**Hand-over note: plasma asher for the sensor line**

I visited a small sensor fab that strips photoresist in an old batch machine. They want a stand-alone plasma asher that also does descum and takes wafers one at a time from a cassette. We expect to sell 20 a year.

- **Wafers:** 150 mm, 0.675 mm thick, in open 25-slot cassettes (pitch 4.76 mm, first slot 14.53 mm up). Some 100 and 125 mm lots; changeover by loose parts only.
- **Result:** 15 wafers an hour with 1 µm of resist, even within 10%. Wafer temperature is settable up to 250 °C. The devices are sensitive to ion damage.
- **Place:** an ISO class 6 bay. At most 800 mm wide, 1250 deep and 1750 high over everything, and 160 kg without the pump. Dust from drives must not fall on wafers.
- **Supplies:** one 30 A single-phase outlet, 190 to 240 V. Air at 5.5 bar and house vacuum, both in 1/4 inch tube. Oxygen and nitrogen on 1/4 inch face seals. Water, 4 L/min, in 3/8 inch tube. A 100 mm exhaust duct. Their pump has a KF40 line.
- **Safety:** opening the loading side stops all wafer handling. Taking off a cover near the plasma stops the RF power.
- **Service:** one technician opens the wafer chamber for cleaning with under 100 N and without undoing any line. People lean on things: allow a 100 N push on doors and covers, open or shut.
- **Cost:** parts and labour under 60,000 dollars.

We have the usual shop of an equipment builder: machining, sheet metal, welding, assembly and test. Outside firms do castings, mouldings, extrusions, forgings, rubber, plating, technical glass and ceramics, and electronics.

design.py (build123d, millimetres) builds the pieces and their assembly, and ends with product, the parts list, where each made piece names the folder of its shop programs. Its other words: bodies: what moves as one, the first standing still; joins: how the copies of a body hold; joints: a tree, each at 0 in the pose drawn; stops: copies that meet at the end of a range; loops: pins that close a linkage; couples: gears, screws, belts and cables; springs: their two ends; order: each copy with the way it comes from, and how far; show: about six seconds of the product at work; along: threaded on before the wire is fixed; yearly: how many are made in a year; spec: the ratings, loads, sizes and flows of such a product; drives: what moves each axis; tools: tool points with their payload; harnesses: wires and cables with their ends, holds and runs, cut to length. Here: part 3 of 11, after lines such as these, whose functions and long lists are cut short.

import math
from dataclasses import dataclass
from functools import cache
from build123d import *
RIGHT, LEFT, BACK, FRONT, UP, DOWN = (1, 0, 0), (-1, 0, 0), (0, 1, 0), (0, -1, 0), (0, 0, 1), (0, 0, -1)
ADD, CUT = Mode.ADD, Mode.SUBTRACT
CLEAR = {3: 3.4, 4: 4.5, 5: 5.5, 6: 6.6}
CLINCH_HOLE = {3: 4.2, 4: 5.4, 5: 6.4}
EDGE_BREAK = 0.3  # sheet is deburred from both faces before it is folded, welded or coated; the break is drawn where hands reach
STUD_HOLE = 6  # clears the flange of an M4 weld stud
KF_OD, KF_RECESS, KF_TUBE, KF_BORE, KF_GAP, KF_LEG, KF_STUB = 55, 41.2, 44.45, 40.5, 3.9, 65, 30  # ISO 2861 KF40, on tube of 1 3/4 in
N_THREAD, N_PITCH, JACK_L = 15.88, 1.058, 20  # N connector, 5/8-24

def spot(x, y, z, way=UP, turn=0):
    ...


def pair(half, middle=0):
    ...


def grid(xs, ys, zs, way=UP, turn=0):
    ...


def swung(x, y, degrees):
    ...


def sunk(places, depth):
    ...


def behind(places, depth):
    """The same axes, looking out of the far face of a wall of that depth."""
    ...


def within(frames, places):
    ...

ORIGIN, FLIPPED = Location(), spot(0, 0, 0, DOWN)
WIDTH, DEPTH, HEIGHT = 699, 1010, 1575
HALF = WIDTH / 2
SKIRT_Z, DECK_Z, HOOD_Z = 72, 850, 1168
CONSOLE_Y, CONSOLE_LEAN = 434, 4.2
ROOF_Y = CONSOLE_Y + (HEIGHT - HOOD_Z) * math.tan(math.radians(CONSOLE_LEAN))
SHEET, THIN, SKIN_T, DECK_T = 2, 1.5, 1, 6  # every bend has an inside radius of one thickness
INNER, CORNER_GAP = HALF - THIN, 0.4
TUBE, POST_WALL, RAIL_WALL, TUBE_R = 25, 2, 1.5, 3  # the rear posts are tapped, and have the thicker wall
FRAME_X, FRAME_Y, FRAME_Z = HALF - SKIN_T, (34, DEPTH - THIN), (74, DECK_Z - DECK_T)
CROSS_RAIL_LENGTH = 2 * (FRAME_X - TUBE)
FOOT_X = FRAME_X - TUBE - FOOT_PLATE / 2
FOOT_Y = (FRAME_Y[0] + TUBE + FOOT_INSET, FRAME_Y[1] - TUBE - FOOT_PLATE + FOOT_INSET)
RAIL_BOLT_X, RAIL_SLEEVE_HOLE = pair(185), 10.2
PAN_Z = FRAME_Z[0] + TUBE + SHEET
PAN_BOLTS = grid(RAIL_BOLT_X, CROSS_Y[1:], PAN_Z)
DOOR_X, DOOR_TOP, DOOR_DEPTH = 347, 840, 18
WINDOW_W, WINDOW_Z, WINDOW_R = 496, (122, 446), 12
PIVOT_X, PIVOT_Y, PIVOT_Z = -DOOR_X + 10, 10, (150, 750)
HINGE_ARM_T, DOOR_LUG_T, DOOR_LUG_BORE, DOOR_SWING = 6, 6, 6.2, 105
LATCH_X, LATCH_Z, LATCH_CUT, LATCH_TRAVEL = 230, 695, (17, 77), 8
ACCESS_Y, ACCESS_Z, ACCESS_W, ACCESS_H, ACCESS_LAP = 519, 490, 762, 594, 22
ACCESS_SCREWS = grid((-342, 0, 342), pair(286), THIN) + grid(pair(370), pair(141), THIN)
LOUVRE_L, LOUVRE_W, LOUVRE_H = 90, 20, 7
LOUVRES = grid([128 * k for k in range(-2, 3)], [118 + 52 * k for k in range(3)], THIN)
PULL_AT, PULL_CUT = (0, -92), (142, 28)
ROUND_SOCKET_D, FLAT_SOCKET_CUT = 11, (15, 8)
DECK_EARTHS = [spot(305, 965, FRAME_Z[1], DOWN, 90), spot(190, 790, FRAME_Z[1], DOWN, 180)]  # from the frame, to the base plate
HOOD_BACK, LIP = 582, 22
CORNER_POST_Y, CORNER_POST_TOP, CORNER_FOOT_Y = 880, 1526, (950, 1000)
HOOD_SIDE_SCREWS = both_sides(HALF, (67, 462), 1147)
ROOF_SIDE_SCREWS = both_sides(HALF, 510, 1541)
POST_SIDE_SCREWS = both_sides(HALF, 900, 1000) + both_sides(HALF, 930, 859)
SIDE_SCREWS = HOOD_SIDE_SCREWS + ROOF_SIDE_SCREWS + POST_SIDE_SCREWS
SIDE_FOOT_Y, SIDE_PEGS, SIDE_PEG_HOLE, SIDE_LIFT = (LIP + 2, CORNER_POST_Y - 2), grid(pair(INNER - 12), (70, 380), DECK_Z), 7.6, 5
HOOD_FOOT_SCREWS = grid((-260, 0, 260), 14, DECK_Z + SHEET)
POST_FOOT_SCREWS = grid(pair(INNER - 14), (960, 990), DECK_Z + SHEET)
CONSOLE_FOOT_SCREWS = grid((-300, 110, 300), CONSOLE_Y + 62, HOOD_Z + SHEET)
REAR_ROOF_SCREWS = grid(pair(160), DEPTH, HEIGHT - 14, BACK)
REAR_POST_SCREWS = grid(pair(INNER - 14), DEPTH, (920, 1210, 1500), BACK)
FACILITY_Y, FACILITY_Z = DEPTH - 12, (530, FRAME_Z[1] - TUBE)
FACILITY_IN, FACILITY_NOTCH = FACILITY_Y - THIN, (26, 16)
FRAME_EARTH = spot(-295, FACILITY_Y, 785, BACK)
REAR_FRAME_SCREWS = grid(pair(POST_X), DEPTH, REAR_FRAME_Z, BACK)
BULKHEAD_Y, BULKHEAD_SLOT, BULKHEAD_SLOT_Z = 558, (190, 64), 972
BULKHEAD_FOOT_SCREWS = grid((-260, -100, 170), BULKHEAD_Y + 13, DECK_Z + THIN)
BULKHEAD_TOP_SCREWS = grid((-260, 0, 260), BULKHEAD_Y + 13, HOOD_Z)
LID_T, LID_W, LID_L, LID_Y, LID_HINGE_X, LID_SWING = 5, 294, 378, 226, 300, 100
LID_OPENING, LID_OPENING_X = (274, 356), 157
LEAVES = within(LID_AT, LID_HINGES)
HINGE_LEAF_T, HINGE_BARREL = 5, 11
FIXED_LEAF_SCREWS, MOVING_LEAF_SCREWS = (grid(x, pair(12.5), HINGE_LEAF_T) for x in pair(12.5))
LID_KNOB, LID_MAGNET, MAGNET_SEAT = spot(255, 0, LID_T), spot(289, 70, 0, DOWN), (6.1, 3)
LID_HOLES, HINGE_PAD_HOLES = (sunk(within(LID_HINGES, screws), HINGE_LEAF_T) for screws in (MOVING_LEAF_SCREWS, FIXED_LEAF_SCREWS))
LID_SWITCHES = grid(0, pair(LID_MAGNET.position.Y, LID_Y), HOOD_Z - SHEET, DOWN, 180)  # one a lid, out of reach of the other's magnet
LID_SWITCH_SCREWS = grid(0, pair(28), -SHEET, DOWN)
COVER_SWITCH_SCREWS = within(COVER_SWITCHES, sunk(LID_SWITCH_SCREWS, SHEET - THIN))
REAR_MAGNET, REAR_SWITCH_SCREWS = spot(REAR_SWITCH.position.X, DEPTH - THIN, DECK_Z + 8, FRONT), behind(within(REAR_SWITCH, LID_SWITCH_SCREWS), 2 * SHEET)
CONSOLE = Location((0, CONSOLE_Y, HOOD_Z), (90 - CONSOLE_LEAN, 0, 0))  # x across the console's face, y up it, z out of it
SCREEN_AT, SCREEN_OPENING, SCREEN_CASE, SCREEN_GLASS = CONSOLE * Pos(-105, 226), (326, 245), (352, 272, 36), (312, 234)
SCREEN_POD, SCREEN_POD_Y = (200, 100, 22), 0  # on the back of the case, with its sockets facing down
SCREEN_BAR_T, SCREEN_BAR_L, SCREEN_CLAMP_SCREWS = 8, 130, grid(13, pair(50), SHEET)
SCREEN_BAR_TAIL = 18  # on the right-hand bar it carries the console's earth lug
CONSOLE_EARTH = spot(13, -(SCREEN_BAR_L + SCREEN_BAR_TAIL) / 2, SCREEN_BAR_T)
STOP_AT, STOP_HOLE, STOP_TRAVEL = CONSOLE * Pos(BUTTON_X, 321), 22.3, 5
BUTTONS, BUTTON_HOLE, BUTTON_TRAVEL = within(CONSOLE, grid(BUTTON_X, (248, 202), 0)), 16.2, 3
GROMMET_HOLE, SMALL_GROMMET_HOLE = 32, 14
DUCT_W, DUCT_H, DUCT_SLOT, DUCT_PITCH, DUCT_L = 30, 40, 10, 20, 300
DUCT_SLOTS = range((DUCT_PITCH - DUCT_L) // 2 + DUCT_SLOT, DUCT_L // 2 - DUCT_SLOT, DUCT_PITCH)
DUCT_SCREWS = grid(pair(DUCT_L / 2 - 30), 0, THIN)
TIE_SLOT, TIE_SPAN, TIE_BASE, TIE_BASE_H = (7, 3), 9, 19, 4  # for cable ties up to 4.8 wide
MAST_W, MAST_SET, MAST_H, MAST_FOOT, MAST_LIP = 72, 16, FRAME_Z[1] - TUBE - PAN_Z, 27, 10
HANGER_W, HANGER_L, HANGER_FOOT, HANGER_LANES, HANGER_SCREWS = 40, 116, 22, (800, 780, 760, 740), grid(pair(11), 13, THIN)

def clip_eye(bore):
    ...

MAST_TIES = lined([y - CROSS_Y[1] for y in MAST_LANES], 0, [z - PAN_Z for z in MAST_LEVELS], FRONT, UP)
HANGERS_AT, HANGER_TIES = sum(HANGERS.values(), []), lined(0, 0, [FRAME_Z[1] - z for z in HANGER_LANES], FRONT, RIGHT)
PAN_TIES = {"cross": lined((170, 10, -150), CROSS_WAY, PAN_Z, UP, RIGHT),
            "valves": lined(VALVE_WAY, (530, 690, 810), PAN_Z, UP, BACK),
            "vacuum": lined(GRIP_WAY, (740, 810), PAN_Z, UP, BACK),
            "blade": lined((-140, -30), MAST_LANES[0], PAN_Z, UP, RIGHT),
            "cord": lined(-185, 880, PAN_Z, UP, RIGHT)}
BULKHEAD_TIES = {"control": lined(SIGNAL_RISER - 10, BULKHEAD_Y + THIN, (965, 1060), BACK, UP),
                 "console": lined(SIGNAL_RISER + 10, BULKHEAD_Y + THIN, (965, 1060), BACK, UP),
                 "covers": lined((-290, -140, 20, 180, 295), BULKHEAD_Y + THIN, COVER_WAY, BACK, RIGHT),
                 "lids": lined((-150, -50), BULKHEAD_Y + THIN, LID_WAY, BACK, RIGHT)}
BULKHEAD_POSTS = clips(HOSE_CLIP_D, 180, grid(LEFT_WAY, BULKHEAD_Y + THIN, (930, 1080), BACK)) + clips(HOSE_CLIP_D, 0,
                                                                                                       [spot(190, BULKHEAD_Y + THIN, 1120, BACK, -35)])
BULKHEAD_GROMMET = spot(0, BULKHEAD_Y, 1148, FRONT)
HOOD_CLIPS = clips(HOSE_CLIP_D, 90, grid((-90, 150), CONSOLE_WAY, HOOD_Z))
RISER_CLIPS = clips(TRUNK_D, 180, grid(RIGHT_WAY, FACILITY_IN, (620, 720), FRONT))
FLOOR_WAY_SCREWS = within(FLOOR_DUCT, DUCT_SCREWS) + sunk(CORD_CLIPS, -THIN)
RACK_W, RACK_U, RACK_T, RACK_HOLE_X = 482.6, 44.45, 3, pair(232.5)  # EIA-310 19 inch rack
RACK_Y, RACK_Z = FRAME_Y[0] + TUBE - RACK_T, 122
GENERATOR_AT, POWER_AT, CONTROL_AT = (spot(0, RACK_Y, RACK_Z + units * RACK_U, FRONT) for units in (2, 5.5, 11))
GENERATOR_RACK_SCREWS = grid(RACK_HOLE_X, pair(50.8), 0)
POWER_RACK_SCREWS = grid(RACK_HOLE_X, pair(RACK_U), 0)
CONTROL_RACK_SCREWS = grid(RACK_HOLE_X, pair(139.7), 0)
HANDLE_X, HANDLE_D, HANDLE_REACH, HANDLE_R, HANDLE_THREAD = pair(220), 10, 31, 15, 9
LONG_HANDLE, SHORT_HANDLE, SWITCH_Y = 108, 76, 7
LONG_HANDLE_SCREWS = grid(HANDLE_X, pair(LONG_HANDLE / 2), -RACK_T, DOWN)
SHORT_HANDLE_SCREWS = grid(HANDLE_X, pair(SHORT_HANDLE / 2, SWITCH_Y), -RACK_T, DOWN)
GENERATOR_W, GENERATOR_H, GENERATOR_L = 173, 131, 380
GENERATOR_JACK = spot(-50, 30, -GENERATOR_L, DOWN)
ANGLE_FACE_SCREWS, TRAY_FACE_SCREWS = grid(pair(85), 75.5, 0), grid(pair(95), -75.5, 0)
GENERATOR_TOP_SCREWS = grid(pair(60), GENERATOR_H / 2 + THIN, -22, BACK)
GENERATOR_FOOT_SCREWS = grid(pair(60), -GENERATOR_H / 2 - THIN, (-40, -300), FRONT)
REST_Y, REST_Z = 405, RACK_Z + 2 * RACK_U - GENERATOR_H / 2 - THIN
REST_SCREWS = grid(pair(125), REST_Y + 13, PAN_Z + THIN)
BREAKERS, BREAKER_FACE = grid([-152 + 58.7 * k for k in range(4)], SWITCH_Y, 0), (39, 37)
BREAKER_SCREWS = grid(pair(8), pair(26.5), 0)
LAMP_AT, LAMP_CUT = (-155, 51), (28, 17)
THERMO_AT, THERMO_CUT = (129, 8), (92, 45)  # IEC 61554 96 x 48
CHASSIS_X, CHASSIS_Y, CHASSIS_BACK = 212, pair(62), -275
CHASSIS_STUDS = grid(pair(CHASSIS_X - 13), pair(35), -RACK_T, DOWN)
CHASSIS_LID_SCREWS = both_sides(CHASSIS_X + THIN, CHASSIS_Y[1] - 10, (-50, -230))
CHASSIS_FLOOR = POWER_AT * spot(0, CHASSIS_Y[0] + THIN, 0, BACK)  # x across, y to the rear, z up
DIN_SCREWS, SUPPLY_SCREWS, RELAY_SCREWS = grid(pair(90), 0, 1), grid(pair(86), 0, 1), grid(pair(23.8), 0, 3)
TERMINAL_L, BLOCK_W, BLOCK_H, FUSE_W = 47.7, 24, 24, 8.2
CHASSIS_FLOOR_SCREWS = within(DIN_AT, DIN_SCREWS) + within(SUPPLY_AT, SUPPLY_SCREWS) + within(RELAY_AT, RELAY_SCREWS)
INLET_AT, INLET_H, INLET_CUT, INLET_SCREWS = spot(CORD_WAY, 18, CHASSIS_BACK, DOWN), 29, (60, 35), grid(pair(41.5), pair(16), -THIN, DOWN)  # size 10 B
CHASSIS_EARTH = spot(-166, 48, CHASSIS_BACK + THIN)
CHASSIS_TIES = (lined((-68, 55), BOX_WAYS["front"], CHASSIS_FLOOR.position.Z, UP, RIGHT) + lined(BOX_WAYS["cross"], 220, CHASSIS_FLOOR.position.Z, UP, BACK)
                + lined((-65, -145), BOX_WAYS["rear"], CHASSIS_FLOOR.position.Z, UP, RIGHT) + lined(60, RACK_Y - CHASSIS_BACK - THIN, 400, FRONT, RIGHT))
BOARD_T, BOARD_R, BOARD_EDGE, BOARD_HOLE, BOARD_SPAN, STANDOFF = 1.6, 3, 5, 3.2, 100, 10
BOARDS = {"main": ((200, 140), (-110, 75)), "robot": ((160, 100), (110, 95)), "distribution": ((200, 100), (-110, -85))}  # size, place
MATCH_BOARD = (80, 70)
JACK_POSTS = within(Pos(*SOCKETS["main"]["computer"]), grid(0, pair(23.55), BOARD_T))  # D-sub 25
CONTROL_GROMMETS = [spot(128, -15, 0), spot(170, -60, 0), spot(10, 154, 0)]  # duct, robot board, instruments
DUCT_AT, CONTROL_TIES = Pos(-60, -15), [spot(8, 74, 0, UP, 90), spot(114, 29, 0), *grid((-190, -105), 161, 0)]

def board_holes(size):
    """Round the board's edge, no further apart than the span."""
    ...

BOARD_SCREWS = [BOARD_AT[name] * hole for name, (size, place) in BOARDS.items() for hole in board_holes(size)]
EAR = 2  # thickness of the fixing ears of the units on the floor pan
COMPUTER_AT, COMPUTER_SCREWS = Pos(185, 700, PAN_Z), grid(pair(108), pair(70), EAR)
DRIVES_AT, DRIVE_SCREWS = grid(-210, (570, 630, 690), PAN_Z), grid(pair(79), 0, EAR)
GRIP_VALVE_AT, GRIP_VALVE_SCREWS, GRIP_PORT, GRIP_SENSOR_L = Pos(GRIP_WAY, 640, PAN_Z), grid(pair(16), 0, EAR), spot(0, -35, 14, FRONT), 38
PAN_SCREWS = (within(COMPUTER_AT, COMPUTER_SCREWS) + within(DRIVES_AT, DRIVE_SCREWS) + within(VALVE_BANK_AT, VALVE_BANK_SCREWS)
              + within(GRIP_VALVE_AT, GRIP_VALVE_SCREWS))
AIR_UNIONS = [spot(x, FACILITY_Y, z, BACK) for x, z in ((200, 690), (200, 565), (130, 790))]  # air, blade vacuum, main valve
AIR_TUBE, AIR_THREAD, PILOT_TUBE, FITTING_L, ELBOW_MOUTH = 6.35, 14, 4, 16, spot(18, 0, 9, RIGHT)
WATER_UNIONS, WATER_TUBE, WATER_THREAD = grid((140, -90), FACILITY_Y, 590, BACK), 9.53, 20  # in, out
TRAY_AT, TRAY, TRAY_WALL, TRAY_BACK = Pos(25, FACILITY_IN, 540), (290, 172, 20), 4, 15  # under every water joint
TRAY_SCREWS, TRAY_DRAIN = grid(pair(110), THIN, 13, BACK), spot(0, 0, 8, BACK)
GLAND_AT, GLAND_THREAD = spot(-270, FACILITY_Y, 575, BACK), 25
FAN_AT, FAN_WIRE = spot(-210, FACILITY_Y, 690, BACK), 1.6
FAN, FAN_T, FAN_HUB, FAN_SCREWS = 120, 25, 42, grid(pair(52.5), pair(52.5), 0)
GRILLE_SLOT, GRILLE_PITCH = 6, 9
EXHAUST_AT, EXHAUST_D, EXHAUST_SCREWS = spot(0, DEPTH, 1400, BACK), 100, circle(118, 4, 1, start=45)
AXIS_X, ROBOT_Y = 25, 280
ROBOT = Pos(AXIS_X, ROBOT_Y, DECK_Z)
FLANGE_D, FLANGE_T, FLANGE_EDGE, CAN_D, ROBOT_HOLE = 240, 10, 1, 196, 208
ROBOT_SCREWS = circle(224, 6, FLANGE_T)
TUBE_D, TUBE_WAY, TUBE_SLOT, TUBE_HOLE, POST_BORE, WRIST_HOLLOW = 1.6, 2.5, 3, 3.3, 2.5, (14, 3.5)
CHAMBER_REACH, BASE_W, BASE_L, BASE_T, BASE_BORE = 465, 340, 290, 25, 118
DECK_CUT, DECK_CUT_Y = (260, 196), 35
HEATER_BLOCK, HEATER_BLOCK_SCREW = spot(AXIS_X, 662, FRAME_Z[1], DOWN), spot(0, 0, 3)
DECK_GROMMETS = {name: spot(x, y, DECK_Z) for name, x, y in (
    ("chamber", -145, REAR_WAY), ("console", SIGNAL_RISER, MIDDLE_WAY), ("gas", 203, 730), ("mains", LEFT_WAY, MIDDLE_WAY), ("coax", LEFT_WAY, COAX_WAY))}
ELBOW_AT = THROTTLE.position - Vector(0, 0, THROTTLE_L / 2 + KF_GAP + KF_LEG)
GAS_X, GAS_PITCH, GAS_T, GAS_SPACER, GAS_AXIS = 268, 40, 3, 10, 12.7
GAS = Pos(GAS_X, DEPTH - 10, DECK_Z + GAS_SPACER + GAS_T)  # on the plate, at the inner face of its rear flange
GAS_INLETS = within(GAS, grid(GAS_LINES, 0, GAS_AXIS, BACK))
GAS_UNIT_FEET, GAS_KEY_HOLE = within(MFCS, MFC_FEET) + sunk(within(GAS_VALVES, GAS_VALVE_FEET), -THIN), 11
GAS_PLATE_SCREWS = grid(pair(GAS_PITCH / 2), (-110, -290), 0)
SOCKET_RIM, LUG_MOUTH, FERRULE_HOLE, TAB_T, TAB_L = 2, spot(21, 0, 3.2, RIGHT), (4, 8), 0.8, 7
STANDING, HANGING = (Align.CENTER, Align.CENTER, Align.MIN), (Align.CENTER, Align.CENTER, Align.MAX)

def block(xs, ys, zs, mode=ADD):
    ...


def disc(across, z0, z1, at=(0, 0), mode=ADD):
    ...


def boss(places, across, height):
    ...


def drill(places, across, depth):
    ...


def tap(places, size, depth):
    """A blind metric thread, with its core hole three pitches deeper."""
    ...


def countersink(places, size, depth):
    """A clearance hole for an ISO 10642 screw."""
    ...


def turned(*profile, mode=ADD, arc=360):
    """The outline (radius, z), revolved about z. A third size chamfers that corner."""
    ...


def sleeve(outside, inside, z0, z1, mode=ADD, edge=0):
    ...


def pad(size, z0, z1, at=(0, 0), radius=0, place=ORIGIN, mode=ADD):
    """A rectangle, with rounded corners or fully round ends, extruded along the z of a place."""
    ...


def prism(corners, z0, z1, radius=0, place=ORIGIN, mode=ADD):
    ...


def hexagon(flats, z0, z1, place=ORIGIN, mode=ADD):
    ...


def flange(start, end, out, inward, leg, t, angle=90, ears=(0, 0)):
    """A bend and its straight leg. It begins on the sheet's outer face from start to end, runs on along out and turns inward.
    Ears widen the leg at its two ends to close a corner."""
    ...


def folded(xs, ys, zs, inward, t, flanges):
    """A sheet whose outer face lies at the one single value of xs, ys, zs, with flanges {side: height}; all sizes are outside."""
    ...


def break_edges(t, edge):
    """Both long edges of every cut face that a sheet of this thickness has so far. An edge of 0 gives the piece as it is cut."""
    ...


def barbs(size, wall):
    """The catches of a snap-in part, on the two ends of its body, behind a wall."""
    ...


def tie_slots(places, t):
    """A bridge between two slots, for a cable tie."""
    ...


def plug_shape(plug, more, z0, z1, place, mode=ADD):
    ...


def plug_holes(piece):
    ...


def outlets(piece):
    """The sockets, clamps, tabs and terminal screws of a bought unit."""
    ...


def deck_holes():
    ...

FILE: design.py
def deck_threads():
    """Size: places. M6 holds the robot; M4 the covers, the bulkhead, the gas panel, the cable hangers and the earth lugs; M3 the rear panel's switch."""
    covers = sunk(HOOD_FOOT_SCREWS + POST_FOOT_SCREWS, SHEET) + sunk(BULKHEAD_FOOT_SCREWS, THIN) + SIDE_PEGS
    hangers = sunk(within(HANGERS_AT, HANGER_SCREWS), THIN)
    return {6: sunk(within(ROBOT, ROBOT_SCREWS), FLANGE_T),
            4: covers + sunk(within(GAS, GAS_PLATE_SCREWS), GAS_T + GAS_SPACER) + behind([*hangers, HEATER_BLOCK, *DECK_EARTHS], DECK_T),
            3: sunk(REAR_SWITCH_SCREWS, SHEET)}


def make_deck(edge=EDGE_BREAK):
    with BuildPart() as deck:
        block(pair(INNER), (4, FRAME_Y[1] - 0.5), (DECK_Z - DECK_T, DECK_Z))
        break_edges(DECK_T, edge)
        drill([ROBOT], ROBOT_HOLE, DECK_T)
        pad(DECK_CUT, -DECK_T, 0, (0, CHAMBER_REACH + DECK_CUT_Y), 12, ROBOT, CUT)  # pin lift, pump port, gauge and water pass here
        drill(DECK_GROMMETS.values(), GROMMET_HOLE, DECK_T)
        drill(sunk(within(GAS, GAS_UNIT_FEET), -GAS_T - GAS_SPACER - DECK_T), GAS_KEY_HOLE, DECK_T)  # each gas unit is unscrewed through these
        drill(deck_holes(), CLEAR[6], DECK_T)
        for size, places in deck_threads().items():
            drill(places, size, DECK_T)
    return deck.part

def make_floor_pan():
    with BuildPart() as pan:
        folded(pair(FRAME_X - TUBE - 4), (RACK_Y + 6, FRAME_Y[1] - 2), PAN_Z - SHEET, UP, SHEET, {LEFT: 16, RIGHT: 16})
        drill(grid(pair(FOOT_X), FOOT_Y, PAN_Z), 13, SHEET)
        drill(PAN_BOLTS, CLEAR[6], SHEET)
        drill(sunk(PAN_SCREWS, EAR) + sunk(REST_SCREWS + FLOOR_WAY_SCREWS, THIN), CLINCH_HOLE[4], SHEET)
        tie_slots(sum(PAN_TIES.values(), []), SHEET)
    return pan.part


# ---------------------------------------------------------------- Door and covers

def make_door(edge=EDGE_BREAK):
    with BuildPart() as door:
        folded(pair(DOOR_X), 0, (SKIRT_Z, DOOR_TOP), BACK, SHEET, dict.fromkeys((LEFT, RIGHT, UP, DOWN), DOOR_DEPTH))
        face = spot(0, 0, 0, FRONT)
        pad((WINDOW_W, WINDOW_Z[1] - WINDOW_Z[0]), -SHEET, 0, (0, sum(WINDOW_Z) / 2), WINDOW_R, face, CUT)
        break_edges(SHEET, edge)
        pad(LATCH_CUT, -SHEET, 0, (LATCH_X, LATCH_Z), place=face, mode=CUT)
    return door.part


def make_door_lug():
    with BuildPart() as lug:
        prism([(-6, SHEET - PIVOT_Y), (24, SHEET - PIVOT_Y), (24, -4), (5, 6), (-6, 6)], 0, DOOR_LUG_T)
        disc(DOOR_LUG_BORE, 0, DOOR_LUG_T, mode=CUT)
    return lug.part


def make_door_buffer():
    with BuildPart() as buffer:
        disc(18, 0, FRAME_Y[0] + TUBE - SHEET)
        disc(5, -8, 0)
    return buffer.part


def make_latch_housing():
    with BuildPart() as housing:
        pad((21, 83), 0, 1.5, radius=1.5)
        pad(LATCH_CUT, -14, 0)
        block(pair(LATCH_CUT[0] / 2), (-26, LATCH_CUT[1] / 2), (-30, -14))
        barbs(LATCH_CUT, SHEET)
        block(pair(6.6), pair(35), (-12.1, -0.9), CUT)
        pad((13.2, 72), -1, 1.5, radius=6.6, mode=CUT)
        block(pair(6.6), (-22.1, 35), (-28.1, -12), CUT)
        block(pair(6.6), (-26, -22), (-28.1, -24.2), CUT)
    return housing.part


def make_latch_slider():
    with BuildPart() as slider:
        block(pair(6.5), (-35, 35 - LATCH_TRAVEL), (-12, -1))
        block(pair(6.5), (-22, 35 - LATCH_TRAVEL), (-28, -12))
        block(pair(6.5), (-35, -22), (-28, -24.3))  # bolt
        pad((10, 50), -9, -1, (0, -4), 5, mode=CUT)  # finger cup
    return slider.part


@cache
def louvre():
    with BuildPart() as hood:
        prism([(-LOUVRE_L / 2, 0), (LOUVRE_L / 2, 0), (LOUVRE_L / 2 - LOUVRE_H, LOUVRE_H), (LOUVRE_H - LOUVRE_L / 2, LOUVRE_H)], *pair(LOUVRE_W / 2),
              place=Plane.XZ.location)
        prism([(-LOUVRE_W / 2, 0), (LOUVRE_W / 2, 0), (-LOUVRE_W / 2, LOUVRE_H)], *pair(LOUVRE_L / 2), place=Plane.YZ.location, mode=Mode.INTERSECT)
    return hood.part


def make_access_panel():
    hood = louvre()
    with BuildPart() as panel:
        pad((ACCESS_W, ACCESS_H), 0, THIN)
        break_edges(THIN, EDGE_BREAK)
        with Locations(*LOUVRES):
            add(hood)
        with Locations(*sunk(LOUVRES, THIN)):
            add(hood, mode=CUT)
        pad(PULL_CUT, 0, THIN, PULL_AT, mode=CUT)
        drill(ACCESS_SCREWS, CLEAR[5], THIN)
    return panel.part


def make_recessed_pull():
    with BuildPart() as pull:
        pad((154, 37), 0, 2.5, radius=2)
        pad(PULL_CUT, -16, 0)
        barbs(PULL_CUT, THIN)
        pad((PULL_CUT[0] - 4, PULL_CUT[1] - 4), -14, 2.5, radius=3, mode=CUT)
    return pull.part


def make_hood(edge=EDGE_BREAK):
    bend, flat = 2 * SHEET, INNER - 2 * SHEET
    with BuildPart() as hood:
        folded(pair(INNER), 0, (DECK_Z + bend, HOOD_Z - bend), BACK, SHEET, {LEFT: LIP, RIGHT: LIP})
        flange((-flat, 0, DECK_Z + bend), (flat, 0, DECK_Z + bend), DOWN, BACK, LIP - bend, SHEET)
        flange((-flat, 0, HOOD_Z - bend), (flat, 0, HOOD_Z - bend), UP, BACK, HOOD_BACK - bend, SHEET)
        for side in (LEFT, RIGHT):
            flange((side[0] * flat, LIP + 0.5, HOOD_Z), (side[0] * flat, HOOD_BACK, HOOD_Z), side, DOWN, 30, SHEET)
            block((side[0] * flat, side[0] * (flat - 1)), (LIP - 1.5, LIP + 0.5), (HOOD_Z - SHEET, HOOD_Z), CUT)  # bend relief
            pad(LID_OPENING, HOOD_Z - SHEET, HOOD_Z, (side[0] * LID_OPENING_X, LID_Y), 12, mode=CUT)
        break_edges(SHEET, edge)
        drill(sunk(HOOD_SIDE_SCREWS, THIN) + sunk(CONSOLE_FOOT_SCREWS, SHEET) + HOOD_CLIPS, CLINCH_HOLE[4], SHEET)
        drill(sunk(within(LEAVES, FIXED_LEAF_SCREWS), HINGE_LEAF_T + LID_T), CLINCH_HOLE[4], SHEET)
        drill(HOOD_FOOT_SCREWS + BULKHEAD_TOP_SCREWS, CLEAR[4], SHEET)
        countersink(within(LID_SWITCHES, LID_SWITCH_SCREWS), 3, SHEET)
    return hood.part


def make_console(edge=EDGE_BREAK):
    bend, flat, face = 2 * SHEET, INNER - 2 * SHEET, Plane(CONSOLE)
    foot, brow = (bend * math.tan(math.radians(45 + lean / 2)) for lean in (CONSOLE_LEAN, -CONSOLE_LEAN))
    top = (HEIGHT - HOOD_Z) / math.cos(math.radians(CONSOLE_LEAN)) - brow
    eave, rear = ROOF_Y + LIP + 2, FRAME_Y[1] - bend
    corner = face.from_local_coords
    with BuildPart() as console:
        pad((2 * flat, top - foot), -SHEET, 0, (0, (top + foot) / 2), place=CONSOLE)
        flange(corner((-flat, foot)), corner((flat, foot)), -face.y_dir, -face.z_dir, 68, SHEET, 90 + CONSOLE_LEAN)
        flange(corner((-flat, top)), corner((flat, top)), face.y_dir, -face.z_dir, rear - ROOF_Y - brow, SHEET, 90 - CONSOLE_LEAN)
        flange((-flat, rear, HEIGHT), (flat, rear, HEIGHT), BACK, DOWN, LIP - bend, SHEET)
        for side in (LEFT, RIGHT):
            x = side[0] * flat
            flange(corner((x, foot)), corner((x, top)), side, -face.z_dir, LIP - bend, SHEET)
            flange((x, eave, HEIGHT), (x, rear, HEIGHT), side, DOWN, 42, SHEET)
            block((x, x - side[0]), (eave - SHEET, eave), (HEIGHT - SHEET, HEIGHT), CUT)  # bend relief
        pad(SCREEN_OPENING, -SHEET, 0, radius=2, place=SCREEN_AT, mode=CUT)
        break_edges(SHEET, edge)
        drill([STOP_AT], STOP_HOLE, SHEET)
        drill(BUTTONS, BUTTON_HOLE, SHEET)
        drill(sunk(ROOF_SIDE_SCREWS + REAR_ROOF_SCREWS, THIN), CLINCH_HOLE[4], SHEET)
        drill(CONSOLE_FOOT_SCREWS, CLEAR[4], SHEET)
    return console.part


@cache
def make_right_upper_side(edge=EDGE_BREAK):
    """Its lower edge is folded in; that foot stiffens it and drops over two screw heads on the deck, so that it lifts off from outside."""
    outline, bend = [(0, DECK_Z), (DEPTH, DECK_Z), (DEPTH, HEIGHT), (ROOF_Y, HEIGHT), (CONSOLE_Y, HOOD_Z), (0, HOOD_Z)], 2 * THIN
    with BuildPart() as side:
        prism(outline, INNER, HALF, 2 * SHEET, Plane.YZ.location)
        block((INNER, HALF), SIDE_FOOT_Y, (DECK_Z, DECK_Z + bend), CUT)
        for y, out in zip(SIDE_FOOT_Y, (-SHEET, SHEET)):
            block((INNER, HALF), (y, y + out), (DECK_Z, DECK_Z + bend + 1), CUT)  # bend relief
        flange(*[(HALF, y, DECK_Z + bend) for y in SIDE_FOOT_Y], DOWN, LEFT, LIP - bend, THIN)
        break_edges(THIN, edge)
        drill(SIDE_SCREWS, CLEAR[4], THIN)
        drill(sunk(SIDE_PEGS, -THIN), SIDE_PEG_HOLE, THIN)
    return side.part


def make_left_upper_side(edge=EDGE_BREAK):
    right = make_right_upper_side(edge)
    with BuildPart() as side:
        mirror(right, Plane.YZ)
    return side.part


@cache
def make_right_corner_post():
    bend = 2 * SHEET
    with BuildPart() as post:
        folded(INNER, (CORNER_POST_Y, FRAME_Y[1]), (DECK_Z + 1, CORNER_POST_TOP), LEFT, SHEET, {BACK: LIP})
        block((INNER - SHEET, INNER), (CORNER_FOOT_Y[0] - SHEET, CORNER_FOOT_Y[0]), (DECK_Z, DECK_Z + bend + 1), CUT)  # bend reliefs
        block((INNER - LIP, INNER), (CORNER_FOOT_Y[1], DEPTH), (DECK_Z, DECK_Z + bend + 1), CUT)
        block((INNER - SHEET, INNER), CORNER_FOOT_Y, (DECK_Z, DECK_Z + bend), CUT)
        flange(*[(INNER, y, DECK_Z + bend) for y in CORNER_FOOT_Y], DOWN, LEFT, LIP - bend, SHEET)
        drill(sunk(POST_SIDE_SCREWS + REAR_POST_SCREWS, THIN), CLINCH_HOLE[4], SHEET)
        drill(POST_FOOT_SCREWS, CLEAR[4], SHEET)
    return post.part


def make_left_corner_post():
    right = make_right_corner_post()
    with BuildPart() as post:
        mirror(right, Plane.YZ)
    return post.part


def grille(place, radius):
    """Slots that fill a circle and keep fingers out."""
    rows = int(radius - 8) // GRILLE_PITCH
    for y in range(-rows * GRILLE_PITCH, rows * GRILLE_PITCH + 1, GRILLE_PITCH):
        pad((2 * round(math.sqrt(radius ** 2 - y ** 2)), GRILLE_SLOT), -THIN, 0, (0, y), GRILLE_SLOT / 2, place, CUT)


def make_upper_rear_panel(edge=EDGE_BREAK):
    with BuildPart() as panel:
        block(pair(INNER - 0.5), (DEPTH - THIN, DEPTH), (DECK_Z, HEIGHT))
        drill(REAR_POST_SCREWS + REAR_ROOF_SCREWS, CLEAR[4], THIN)
        for inlet in GAS_INLETS:  # open below, so that the panel lifts off with the gas lines left on
            pad((24, 50), -THIN, 0, radius=12, place=spot(inlet.position.X, DEPTH, DECK_Z + GAS_AXIS, BACK), mode=CUT)
        break_edges(THIN, edge)
        grille(EXHAUST_AT, EXHAUST_D / 2 - 3)
        drill(sunk(within(EXHAUST_AT, EXHAUST_SCREWS), 1), CLINCH_HOLE[4], THIN)
    return panel.part


def make_lower_rear_panel(edge=EDGE_BREAK):
    with BuildPart() as panel:
        block(pair(INNER), (DEPTH - THIN, DEPTH), (SKIRT_Z, FACILITY_Z[0] - TUBE_R))
        break_edges(THIN, edge)
        drill(REAR_FRAME_SCREWS, CLEAR[4], THIN)
    return panel.part


def make_facility_plate(edge=EDGE_BREAK):
    with BuildPart() as plate:
        block(pair(CROSS_RAIL_LENGTH / 2), (FACILITY_IN, FACILITY_Y), FACILITY_Z)
        drill(within(FAN_AT, FAN_SCREWS) + RISER_CLIPS + within(TRAY_AT, TRAY_SCREWS), CLEAR[4], THIN)
        drill([spot(ELBOW_AT.X, FACILITY_Y, ELBOW_AT.Z, BACK)], KF_OD + 3, THIN)
        drill(AIR_UNIONS, AIR_THREAD + 0.3, THIN)
        drill(WATER_UNIONS, WATER_THREAD + 0.3, THIN)
        drill(sunk([TRAY_AT * TRAY_DRAIN], -THIN), 22, THIN)
        drill([GLAND_AT], GLAND_THREAD + 0.3, THIN)
        drill([FRAME_EARTH], CLINCH_HOLE[5], THIN)
        grille(FAN_AT, 56)
        wide, deep = FACILITY_NOTCH
        for x in RAIL_BOLT_X:
            block(pair(wide / 2, x), (FACILITY_IN, FACILITY_Y), (FACILITY_Z[1] - deep, FACILITY_Z[1]), CUT)  # for the deck's nut and its spanner
        break_edges(THIN, edge)
    return plate.part


def make_bulkhead():
    with BuildPart() as wall:
        folded(pair(INNER - 5), BULKHEAD_Y, (DECK_Z, HOOD_Z - SHEET), BACK, THIN, {UP: LIP, DOWN: LIP})
        pad(BULKHEAD_SLOT, -THIN, 0, radius=8, place=spot(AXIS_X, BULKHEAD_Y, BULKHEAD_SLOT_Z, FRONT), mode=CUT)
        for side in (-1, 1):  # the upper sides' feet pass here
            block((side * (HALF - LIP - 1), side * HALF), (BULKHEAD_Y, BULKHEAD_Y + LIP), (DECK_Z, DECK_Z + 2 * THIN + SIDE_LIFT), CUT)
        drill(BULKHEAD_FOOT_SCREWS, CLEAR[4], THIN)
        drill(sunk(BULKHEAD_TOP_SCREWS, SHEET) + BULKHEAD_POSTS, CLINCH_HOLE[4], THIN)
        drill([BULKHEAD_GROMMET], SMALL_GROMMET_HOLE, THIN)
        drill(COVER_SWITCH_SCREWS, CLEAR[3], THIN)
        tie_slots(sum(BULKHEAD_TIES.values(), []), THIN)
    return wall.part


def make_lid():
    with BuildPart() as lid:
        pad((LID_W, LID_L), 0, LID_T, (3 + LID_W / 2, 0), 6)
        drill(LID_HOLES + [LID_KNOB], CLEAR[4], LID_T)
        drill([LID_MAGNET], *MAGNET_SEAT)
    return lid.part


def make_hinge_pad():
    with BuildPart() as strip:
        pad((18, 200), 0, LID_T, (-12.5, 0), 3)
        drill(HINGE_PAD_HOLES, CLEAR[4], LID_T)
    return strip.part


def hinge_leaf(side, barrel, screws):
    axis = spot(0, 0, HINGE_BARREL / 2, FRONT)
    pad((14, 40), 0, HINGE_LEAF_T, (side * 13, 0), 2)
    block((0, side * 8), (-barrel[1], -barrel[0]), (0, HINGE_LEAF_T))
    boss(sunk([axis], -barrel[0]), HINGE_BARREL, barrel[1] - barrel[0])
    countersink(screws, 4, HINGE_LEAF_T)
    return axis


def make_fixed_leaf():
    with BuildPart() as leaf:
        axis = hinge_leaf(-1, (-5, 20), FIXED_LEAF_SCREWS)
        boss(sunk([axis], 19), 5, 15)
        face = HINGE_LEAF_T - HINGE_BARREL / 2
        prism([swung(6.2, face, LID_SWING), swung(9, face, LID_SWING), (-7, -1), (-2, 2)], -4, 4, place=axis)  # stop
    return leaf.part


def make_moving_leaf():
    with BuildPart() as leaf:
        drill([hinge_leaf(1, (-20, -5.1), MOVING_LEAF_SCREWS)], 5.04, 20)
    return leaf.part


def make_lid_knob():
    with BuildPart() as knob:
        turned((0, 0), (6, 0), (6, 9), (11, 13), (11, 17), (9, 18), (0, 18))
        disc(4, 0, 9, mode=CUT)
    return knob.part


def make_lid_switch():
    with BuildPart() as switch:
        pad((34, 40), 0, 12, radius=2)
        pad((14, 70), 0, SHEET, radius=3)
        drill(LID_SWITCH_SCREWS, CLEAR[3], 2 * SHEET)
        outlets("Lid switch")
    return switch.part


def make_round_socket():
    with BuildPart() as socket:
        r = ROUND_SOCKET_D / 2
        turned((0, -18), (r, -18), (r, -SKIN_T - 4), (r + 0.5, -SKIN_T), (r, -SKIN_T), (r, 0), (9, 0), (9, 2), (0, 2))
        sleeve(9.5, 8, -6, 2, CUT)
    return socket.part


def make_flat_socket():
    with BuildPart() as socket:
        pad((18, 11), 0, 1.5, radius=1)
        pad(FLAT_SOCKET_CUT, -20, 0)
        barbs(FLAT_SOCKET_CUT, SKIN_T)
        pad((12.5, 5.1), -8, 1.5, mode=CUT)
        pad((11, 1.8), -8, 0.5, (0, 1))
    return socket.part


# ---------------------------------------------------------------- Console fittings

def make_screen_case():
    with BuildPart() as case:
        pad(SCREEN_CASE[:2], -SHEET - SCREEN_CASE[2], -SHEET, radius=3)
        pad([side + 3 for side in SCREEN_GLASS], -7, -SHEET, mode=CUT)
        pad(SCREEN_POD[:2], -SHEET - SCREEN_CASE[2] - SCREEN_POD[2], -SHEET - SCREEN_CASE[2], (-40, SCREEN_POD_Y + SCREEN_POD[1] / 2), 3)
        outlets("Screen case")
    return case.part


def make_screen_glass():
    with BuildPart() as glass:
        pad(SCREEN_GLASS, -7, -5)
    return glass.part


def make_screen_bar():
    with BuildPart() as bar:
        block((0.2, 20.2), (-SCREEN_BAR_L / 2 - SCREEN_BAR_TAIL, SCREEN_BAR_L / 2), (0, SCREEN_BAR_T))
        drill(sunk(SCREEN_CLAMP_SCREWS, SHEET - SCREEN_BAR_T) + [CONSOLE_EARTH], 4, SCREEN_BAR_T)  # M4
    return bar.part


def make_screen_clamp():
    ys, high = pair(SCREEN_BAR_L / 2), SCREEN_CASE[2] - SCREEN_BAR_T
    with BuildPart() as clamp:
        folded(SHEET, ys, (0, high - SHEET), RIGHT, SHEET, {DOWN: LIP})
        flange(*[(2 * SHEET, y, high - SHEET) for y in ys], UP, LEFT, 16, SHEET)
        drill(SCREEN_CLAMP_SCREWS, CLEAR[4], SHEET)
    return clamp.part


def make_stop_body():
    with BuildPart() as body:
        turned((0, -20), (11, -20), (11, 0), (14.75, 0), (14.75, 9), (13, 11), (8.1, 11), (8.1, 0), (0, 0))
    return body.part


def make_stop_head():
    with BuildPart() as head:
        turned((0, STOP_TRAVEL), (8, STOP_TRAVEL), (8, 17), (14, 17), (20, 23), (20, 31), (17, 34), (9, 36), (0, 36.5))
    return head.part


def make_stop_contacts():
    with BuildPart() as contacts:
        pad((30, 38), -47, -14, radius=2)
        disc(22, -20, -14, mode=CUT)
        outlets("Stop contacts")
    return contacts.part


def make_button_body():
    with BuildPart() as body:
        pad((24, 24), 0, 7, radius=2.5)
        disc(16, -32, 0)
        pad((18.2, 18.2), 1, 7, radius=1.5, mode=CUT)
        outlets("Button body")
    return body.part


def make_button_cap():
    with BuildPart() as cap:
        pad((18, 18), 1 + BUTTON_TRAVEL, 10.5, radius=1.5)
        chamfer(cap.edges().group_by(Axis.Z)[-1], 0.8)
    return cap.part


# ---------------------------------------------------------------- Rack units
# Origin: the middle of the panel's face; x across, y up, z toward the operator.

def rack_panel(units, screws, edge, window=None):
    pad((RACK_W, units * RACK_U - 0.8), -RACK_T, 0, radius=1.5)
    if window:
        pad(window, -RACK_T, 0, mode=CUT)
    break_edges(RACK_T, edge)
    drill(screws, 6.4, RACK_T)


def make_generator_panel(edge=EDGE_BREAK):
    with BuildPart() as panel:
        rack_panel(4, GENERATOR_RACK_SCREWS, edge, (GENERATOR_W + 1, GENERATOR_H + 1))
        drill(ANGLE_FACE_SCREWS + TRAY_FACE_SCREWS, CLEAR[4], RACK_T)
        drill(LONG_HANDLE_SCREWS, CLEAR[5], RACK_T)
    return panel.part


def make_power_panel(edge=EDGE_BREAK):
    with BuildPart() as panel:
        rack_panel(3, POWER_RACK_SCREWS, edge)
        for place in BREAKERS:
            pad([size + 0.6 for size in BREAKER_FACE], -RACK_T, 0, place=place, mode=CUT)
        drill(within(BREAKERS, BREAKER_SCREWS), CLEAR[3], RACK_T)
        pad(LAMP_CUT, -RACK_T, 0, LAMP_AT, mode=CUT)
        pad(THERMO_CUT, -RACK_T, 0, THERMO_AT, mode=CUT)
        drill(SHORT_HANDLE_SCREWS, CLEAR[5], RACK_T)
    return panel.part


def make_control_panel(edge=EDGE_BREAK):
    with BuildPart() as panel:
        rack_panel(8, CONTROL_RACK_SCREWS, edge)
        drill(behind(BOARD_SCREWS, BOARD_T + STANDOFF), CLINCH_HOLE[3], RACK_T)
        drill(CONTROL_GROMMETS, GROMMET_HOLE, RACK_T)
        drill(sunk(within(DUCT_AT, DUCT_SCREWS), THIN), CLINCH_HOLE[4], RACK_T)
        tie_slots(CONTROL_TIES, RACK_T)
    return panel.part


def handle(span):
    with BuildPart() as bow:
        with BuildLine(Plane.YZ):
            FilletPolyline((-span / 2, 0), (-span / 2, HANDLE_REACH), (span / 2, HANDLE_REACH), (span / 2, 0), radius=HANDLE_R)
        with BuildSketch():
            with Locations((0, -span / 2)):
                Circle(HANDLE_D / 2)
        sweep()
        tap(grid(0, pair(span / 2), 0, DOWN), 5, HANDLE_THREAD)
    return bow.part


def make_long_handle():
    return handle(LONG_HANDLE)


def make_short_handle():
    return handle(SHORT_HANDLE)


GENERATOR_KEYPAD, GENERATOR_DISPLAY = ((104, 93), (33.5, 18.5)), ((80, 19), (29.5, 34))  # size, place
GENERATOR_GRILLES = [((40, 112), (-63, -5.5)), ((104, 19), (33.5, -54))]


def make_generator_case():
    with BuildPart() as case:
        pad((GENERATOR_W, GENERATOR_H), -GENERATOR_L, -1)
        for size, at in GENERATOR_GRILLES:
            pad(size, -4, -1, at, mode=CUT)
        drill(sunk(GENERATOR_TOP_SCREWS + GENERATOR_FOOT_SCREWS, THIN), 4, 8)
        boss([GENERATOR_JACK], N_THREAD, JACK_L)
        outlets("Generator case")
    return case.part


def make_generator_keypad():
    with BuildPart() as keypad:
        pad(GENERATOR_KEYPAD[0], -1, 0, GENERATOR_KEYPAD[1], 2)
        pad(GENERATOR_DISPLAY[0], -1, 0, GENERATOR_DISPLAY[1], mode=CUT)
    return keypad.part


def make_generator_display():
    with BuildPart() as display:
        pad(GENERATOR_DISPLAY[0], -1, -0.4, GENERATOR_DISPLAY[1])
    return display.part


def make_generator_keys():
    with BuildPart() as keys:
        for at in ((7.5, 3.5), (26.5, 3.5), (45.5, 3.5), (26.5, -18.5), (45.5, -18.5)):
            pad((10, 6.5), 0, 1.2, at, 1)
        boss(grid(76, (5, -6, -17), 0) + [spot(-8, -2, 0)], 3.5, 0.8)  # lamps
    return keys.part


def make_generator_grilles():
    with BuildPart() as grilles:
        for (wide, high), (x, y) in GENERATOR_GRILLES:
            pad((wide, high), -4, -1.5, (x, y))
            with Locations((x, y, -1.5)):
                with GridLocations(0, 4, 1, high // 4 - 1):
                    Box(wide - 5, 1.6, 2, mode=CUT)
    return grilles.part


def make_generator_tray():
    with BuildPart() as tray:
        folded(pair(106), -GENERATOR_H / 2, (-GENERATOR_L, -RACK_T), FRONT, THIN, {UP: 19})
        drill(sunk(TRAY_FACE_SCREWS, RACK_T), CLINCH_HOLE[4], THIN)
        drill(GENERATOR_FOOT_SCREWS, CLEAR[4], THIN)
    return tray.part


def make_generator_angle():
    with BuildPart() as angle:
        folded(pair(96), GENERATOR_H / 2, (-32, -RACK_T), BACK, THIN, {UP: 19})
        drill(sunk(ANGLE_FACE_SCREWS, RACK_T), CLINCH_HOLE[4], THIN)
        drill(GENERATOR_TOP_SCREWS, CLEAR[4], THIN)
    return angle.part


def make_generator_rest():
    with BuildPart() as rest:
        folded(pair(140), REST_Y, (PAN_Z, REST_Z - 2 * THIN), BACK, THIN, {DOWN: LIP})
        flange(*[(x, REST_Y + THIN, REST_Z - 2 * THIN) for x in pair(140)], UP, FRONT, 17, THIN)
        drill(REST_SCREWS, CLEAR[4], THIN)
    return rest.part

def make_power_chassis():
    bend, high, front = 2 * THIN, CHASSIS_Y[1] - CHASSIS_Y[0] - THIN, -RACK_T - 2 * THIN
    with BuildPart() as chassis:
        folded(pair(CHASSIS_X), CHASSIS_Y[0], (CHASSIS_BACK, front), BACK, THIN, dict.fromkeys((LEFT, RIGHT, DOWN), high))
        for side, inward in ((-1, RIGHT), (1, LEFT)):
            low = CHASSIS_Y[0] + bend + 4
            flange((side * CHASSIS_X, low, front), (side * CHASSIS_X, CHASSIS_Y[0] + high, front), UP, inward, LIP - bend, THIN)
            block((side * CHASSIS_X, side * (CHASSIS_X - THIN)), (low - 2, low), (front - 1, front), CUT)  # bend relief
        drill(sunk(CHASSIS_STUDS, -THIN), STUD_HOLE, THIN)
        drill(sunk(CHASSIS_LID_SCREWS, THIN), CLINCH_HOLE[4], THIN)
        drill(within(POWER_AT.inverse() * CHASSIS_FLOOR, CHASSIS_FLOOR_SCREWS), CLINCH_HOLE[4], 5)
        pad(INLET_CUT, -THIN, 0, radius=2, place=INLET_AT, mode=CUT)
        drill(within(INLET_AT, INLET_SCREWS), CLEAR[4], THIN)
        drill([CHASSIS_EARTH], CLINCH_HOLE[5], THIN)
        plug_holes("Power chassis")
        tie_slots(within(POWER_AT.inverse(), CHASSIS_TIES), THIN)
    return chassis.part


def make_power_lid():
    with BuildPart() as lid:
        folded(pair(CHASSIS_X + THIN), CHASSIS_Y[1] + THIN, (CHASSIS_BACK, -RACK_T - 1), FRONT, THIN, {LEFT: 20, RIGHT: 20})
        drill(CHASSIS_LID_SCREWS, CLEAR[4], THIN)
        for k in range(-7, 8):
            pad((4, 70), -THIN, 0, radius=2, place=spot(22 * k, CHASSIS_Y[1] + THIN, -215, BACK), mode=CUT)  # vents
    return lid.part


def make_breaker():
    with BuildPart() as breaker:
        pad((BREAKER_FACE[0], 63), -48, -RACK_T)
        pad(BREAKER_FACE, -RACK_T, 1, radius=1)
        prism([(-14, 1), (14, 1), (14, 5), (0, 2.5), (-14, 2)], -14, 14, place=Plane.YZ.location)  # rocker
        drill(sunk(BREAKER_SCREWS, RACK_T), 3, 7)
        outlets("Breaker")
    return breaker.part


def make_power_lamp():
    with BuildPart() as lamp:
        pad((32, 21), 0, 5, radius=1.5)
        chamfer(lamp.edges().group_by(Axis.Z)[-1], 1)
        pad(LAMP_CUT, -28, 0)
        barbs(LAMP_CUT, RACK_T)
        outlets("Power lamp")
    return lamp.part


def make_controller_case():
    with BuildPart() as case:
        pad((100, 50), 0, 8, radius=4)
        chamfer(case.edges().group_by(Axis.Z)[-1], 1.5)
        pad((88, 38), 7, 8, radius=1, mode=CUT)
        pad((91.4, 44.4), -80, 0)
        outlets("Controller case")
    return case.part


def make_controller_display():
    with BuildPart() as display:
        pad((26, 28), 7, 7.5, (-20, 0))
    return display.part


def make_controller_keys():
    with BuildPart() as keys:
        for x in (15, 27):
            for y in pair(9.5):
                pad((9, 14), 7, 8.2, (x, y), 1)
        pad((8, 34), 7, 8.2, (38.5, 0), 1)
    return keys.part


def make_controller_clamp():
    with BuildPart() as clamp:
        pad((97, 50), -RACK_T - 10, -RACK_T)
        pad((91.4, 44.4), -RACK_T - 10, -RACK_T, mode=CUT)
    return clamp.part


# ---------------------------------------------------------------- Switchgear, controls and utilities

def make_din_rail():  # EN 60715, 35 x 7.5
    half = [(13.5, 0), (13.5, 6.5), (17.5, 6.5), (17.5, 7.5), (12.5, 7.5), (12.5, 1)]
    with BuildPart() as rail:
        prism(half + [(-y, z) for y, z in half[::-1]], -100, 100, place=Plane.YZ.location)
        drill(DIN_SCREWS, CLEAR[4], 1)
    return rail.part


def rail_device(wide, high, deep, nose, shoulder):
    """It stands on the rail's face, z = 0, and its foot hooks under both lips."""
    block(pair(wide / 2), pair(high / 2), (-4, shoulder))
    block(pair(wide / 2), pair(nose / 2), (shoulder, deep))
    block(pair(wide / 2), pair(17.5), (-1, 0), CUT)
    block(pair(wide / 2), pair(17), (-4, -1), CUT)


def make_contactor():
    with BuildPart() as contactor:
        rail_device(45, 85, 97, 51, 68)
        drill(grid((-14, 0, 14), pair(34), 68), 7, 5)
        outlets("Contactor")
    return contactor.part


def make_safety_relay():
    with BuildPart() as relay:
        rail_device(22.5, 82, 99, 51, 68)
        drill(grid((-7, 0, 7), pair(34), 68), 5, 5)
        outlets("Safety relay")
    return relay.part


def make_terminal(piece):
    """A distribution block: all its clamps are joined."""
    with BuildPart() as terminal:
        rail_device(BLOCK_W, TERMINAL_L, BLOCK_H, 42, BLOCK_H - 6)
        outlets(piece)
    return terminal.part


def make_fuse_terminal():
    with BuildPart() as terminal:
        rail_device(FUSE_W, TERMINAL_L, 42, 33, 31.5)
        drill(grid(0, pair(9), 42), 4, 8)
        outlets("Fuse terminal")
    return terminal.part


def make_mains_inlet():  # EN 175301-801, size 10 B
    with BuildPart() as inlet:
        pad((93, 45), 0, 7, radius=4)
        plug_shape("heavy-duty 3", 1.8, 7, INLET_H - SOCKET_RIM, ORIGIN)
        pad([side - 1 for side in INLET_CUT], -6, 0, radius=2)
        drill(sunk(INLET_SCREWS, THIN), 4, 7)
        outlets("Mains inlet")
    return inlet.part


def make_supply():
    with BuildPart() as supply:
        pad((159, 97), 0, 30)
        pad((184, 16), 0, 1)
        block((62, 79.5), pair(36), (14, 30), CUT)  # terminals
        drill(SUPPLY_SCREWS, CLEAR[4], 1)
        outlets("Supply")
    return supply.part


def make_heater_relay():
    with BuildPart() as relay:
        pad((60, 45), 0, 23, radius=2)
        for x in pair(26):
            pad((14, 10), 3, 23, (x, 0), mode=CUT)
        drill(RELAY_SCREWS, CLEAR[4], 3)
        outlets("Heater relay")
    return relay.part


def board(size, holes=()):
    with BuildPart() as laminate:
        pad(size, 0, BOARD_T, radius=BOARD_R)
        drill([*board_holes(size), *holes], BOARD_HOLE, BOARD_T)
    return laminate.part


def make_main_board():
    return board(BOARDS["main"][0], JACK_POSTS)


def make_robot_board():
    return board(BOARDS["robot"][0])


def make_distribution_board():
    return board(BOARDS["distribution"][0])


def make_match_board():
    return board(MATCH_BOARD)


def make_duct():
    with BuildPart() as duct:
        pad((DUCT_L, DUCT_W), 0, DUCT_H)
        pad((DUCT_L, DUCT_W + 1), DUCT_H - 2, DUCT_H)  # beads for the cover
        pad((DUCT_L, DUCT_W - 2 * THIN), THIN, DUCT_H, mode=CUT)
        with Locations(*[(x, 0, 10) for x in DUCT_SLOTS]):
            Box(DUCT_SLOT, 2 * DUCT_W, DUCT_H, align=STANDING, mode=CUT)
        drill(DUCT_SCREWS, CLEAR[4], THIN)
    return duct.part


def make_duct_cover():
    half = [(DUCT_W / 2 + y, DUCT_H + z) for y, z in ((0.55, 0), (0.55, -2), (0.05, -2.1), (0.9, -5), (1.7, -5), (1.7, 1.2))]
    with BuildPart() as cover:
        prism(half + [(-y, z) for y, z in half[::-1]], *pair(DUCT_L / 2), place=Plane.YZ.location)
    return cover.part


def make_cable_mast():
    """It stands between the middle cross rails, on their bolts, and takes bundles on both faces."""
    with BuildPart() as mast:
        folded(pair(MAST_W / 2), 0, (0, MAST_H), BACK, THIN, {UP: MAST_FOOT, DOWN: MAST_FOOT, LEFT: MAST_LIP, RIGHT: MAST_LIP})
        drill(grid(0, MAST_SET, (THIN, MAST_H)), CLEAR[6], THIN)
        tie_slots(MAST_TIES, THIN)
        plug_holes("Cable mast")
    return mast.part


def make_cable_hanger():
    """It hangs under the deck and takes four bundles on each face."""
    with BuildPart() as hanger:
        folded(pair(HANGER_W / 2), 0, (0, HANGER_L), BACK, THIN, {DOWN: HANGER_FOOT})
        drill(HANGER_SCREWS, CLEAR[4], THIN)
        tie_slots(HANGER_TIES, THIN)
    return hanger.part


def make_cable_clip(bore):
    eye = [clip_eye(bore) * spot(0, 6, 0, FRONT)]
    with BuildPart() as clip:
        block((-6, bore / 2 + 6), pair(6), (0, THIN))
        boss(eye, bore + 2 * THIN - 0.1, 12)
        drill(sunk(eye, -12), bore - 0.1, 12)
        disc(CLEAR[4], 0, THIN, mode=CUT)
    return clip.part


def make_tie_base():
    with BuildPart() as base:
        pad((TIE_BASE, TIE_BASE), 0, THIN, radius=2)
        pad((9, 9), THIN, TIE_BASE_H, radius=1)
        pad((5, 9), THIN, TIE_BASE_H - 1, mode=CUT)
    return base.part


def make_earth_lug(size):  # DIN 46237
    with BuildPart() as lug:
        disc(2 * size, 0, 0.8)
        block((0, 12), pair(2.5), (0, 0.8))
        boss(sunk([LUG_MOUTH], 12), 6.2, 12)
        drill([LUG_MOUTH], size, 10)
        disc(size + 0.3, 0, 0.8, mode=CUT)
    return lug.part


def make_grip_valve():
    """It opens and vents the blade's vacuum."""
    with BuildPart() as valve:
        pad((18, 70), 0, 28, radius=1)
        pad((44, 14), 0, EAR, radius=3)
        pad((15, 24), 28, 52, (0, 20), 2)  # solenoid
        drill([spot(0, 35, 14, BACK)], AIR_TUBE, 14)
        drill([GRIP_PORT], 5, 6)
        drill(GRIP_VALVE_SCREWS, CLEAR[4], EAR)
        outlets("Grip valve")
    return valve.part


def make_grip_sensor():
    """It tells a wafer by the flow, which the long fine tube doesn't hide: 1.1 L/min with the blade bare, under 0.2 with a wafer on it."""
    with BuildPart() as sensor:
        disc(5, -4, 0)
        hexagon(8, 0, GRIP_SENSOR_L)
        pad((10, 18), 4, GRIP_SENSOR_L - 6, radius=1)
        disc(1.2, -4, GRIP_SENSOR_L, mode=CUT)
        drill([spot(0, 0, GRIP_SENSOR_L)], TUBE_D, 6)
        outlets("Grip sensor")
    return sensor.part


def make_computer():
    with BuildPart() as computer:
        pad((200, 190), 0, 66, radius=3)
        pad((230, 170), 0, EAR, radius=4)
        with Locations((0, 0, 66)):
            with GridLocations(12, 0, 15, 1):
                Box(7, 190, 20, mode=CUT)  # fins
        outlets("Computer")
        drill(COMPUTER_SCREWS, CLEAR[4], EAR)
    return computer.part


def make_servo_drive():
    with BuildPart() as drive:
        pad((146, 40), 0, 125)
        pad((168, 40), 0, EAR)
        outlets("Servo drive")
        with Locations(*grid(0, 20, list(range(14, 80, 8)))):
            Box(146, 16, 5, mode=CUT)  # heat sink
        with Locations(*grid(pair(73), -4, list(range(20, 116, 8)))):
            Box(3, 22, 3, mode=CUT)  # vents
        drill(DRIVE_SCREWS, CLEAR[4], EAR)
    return drive.part
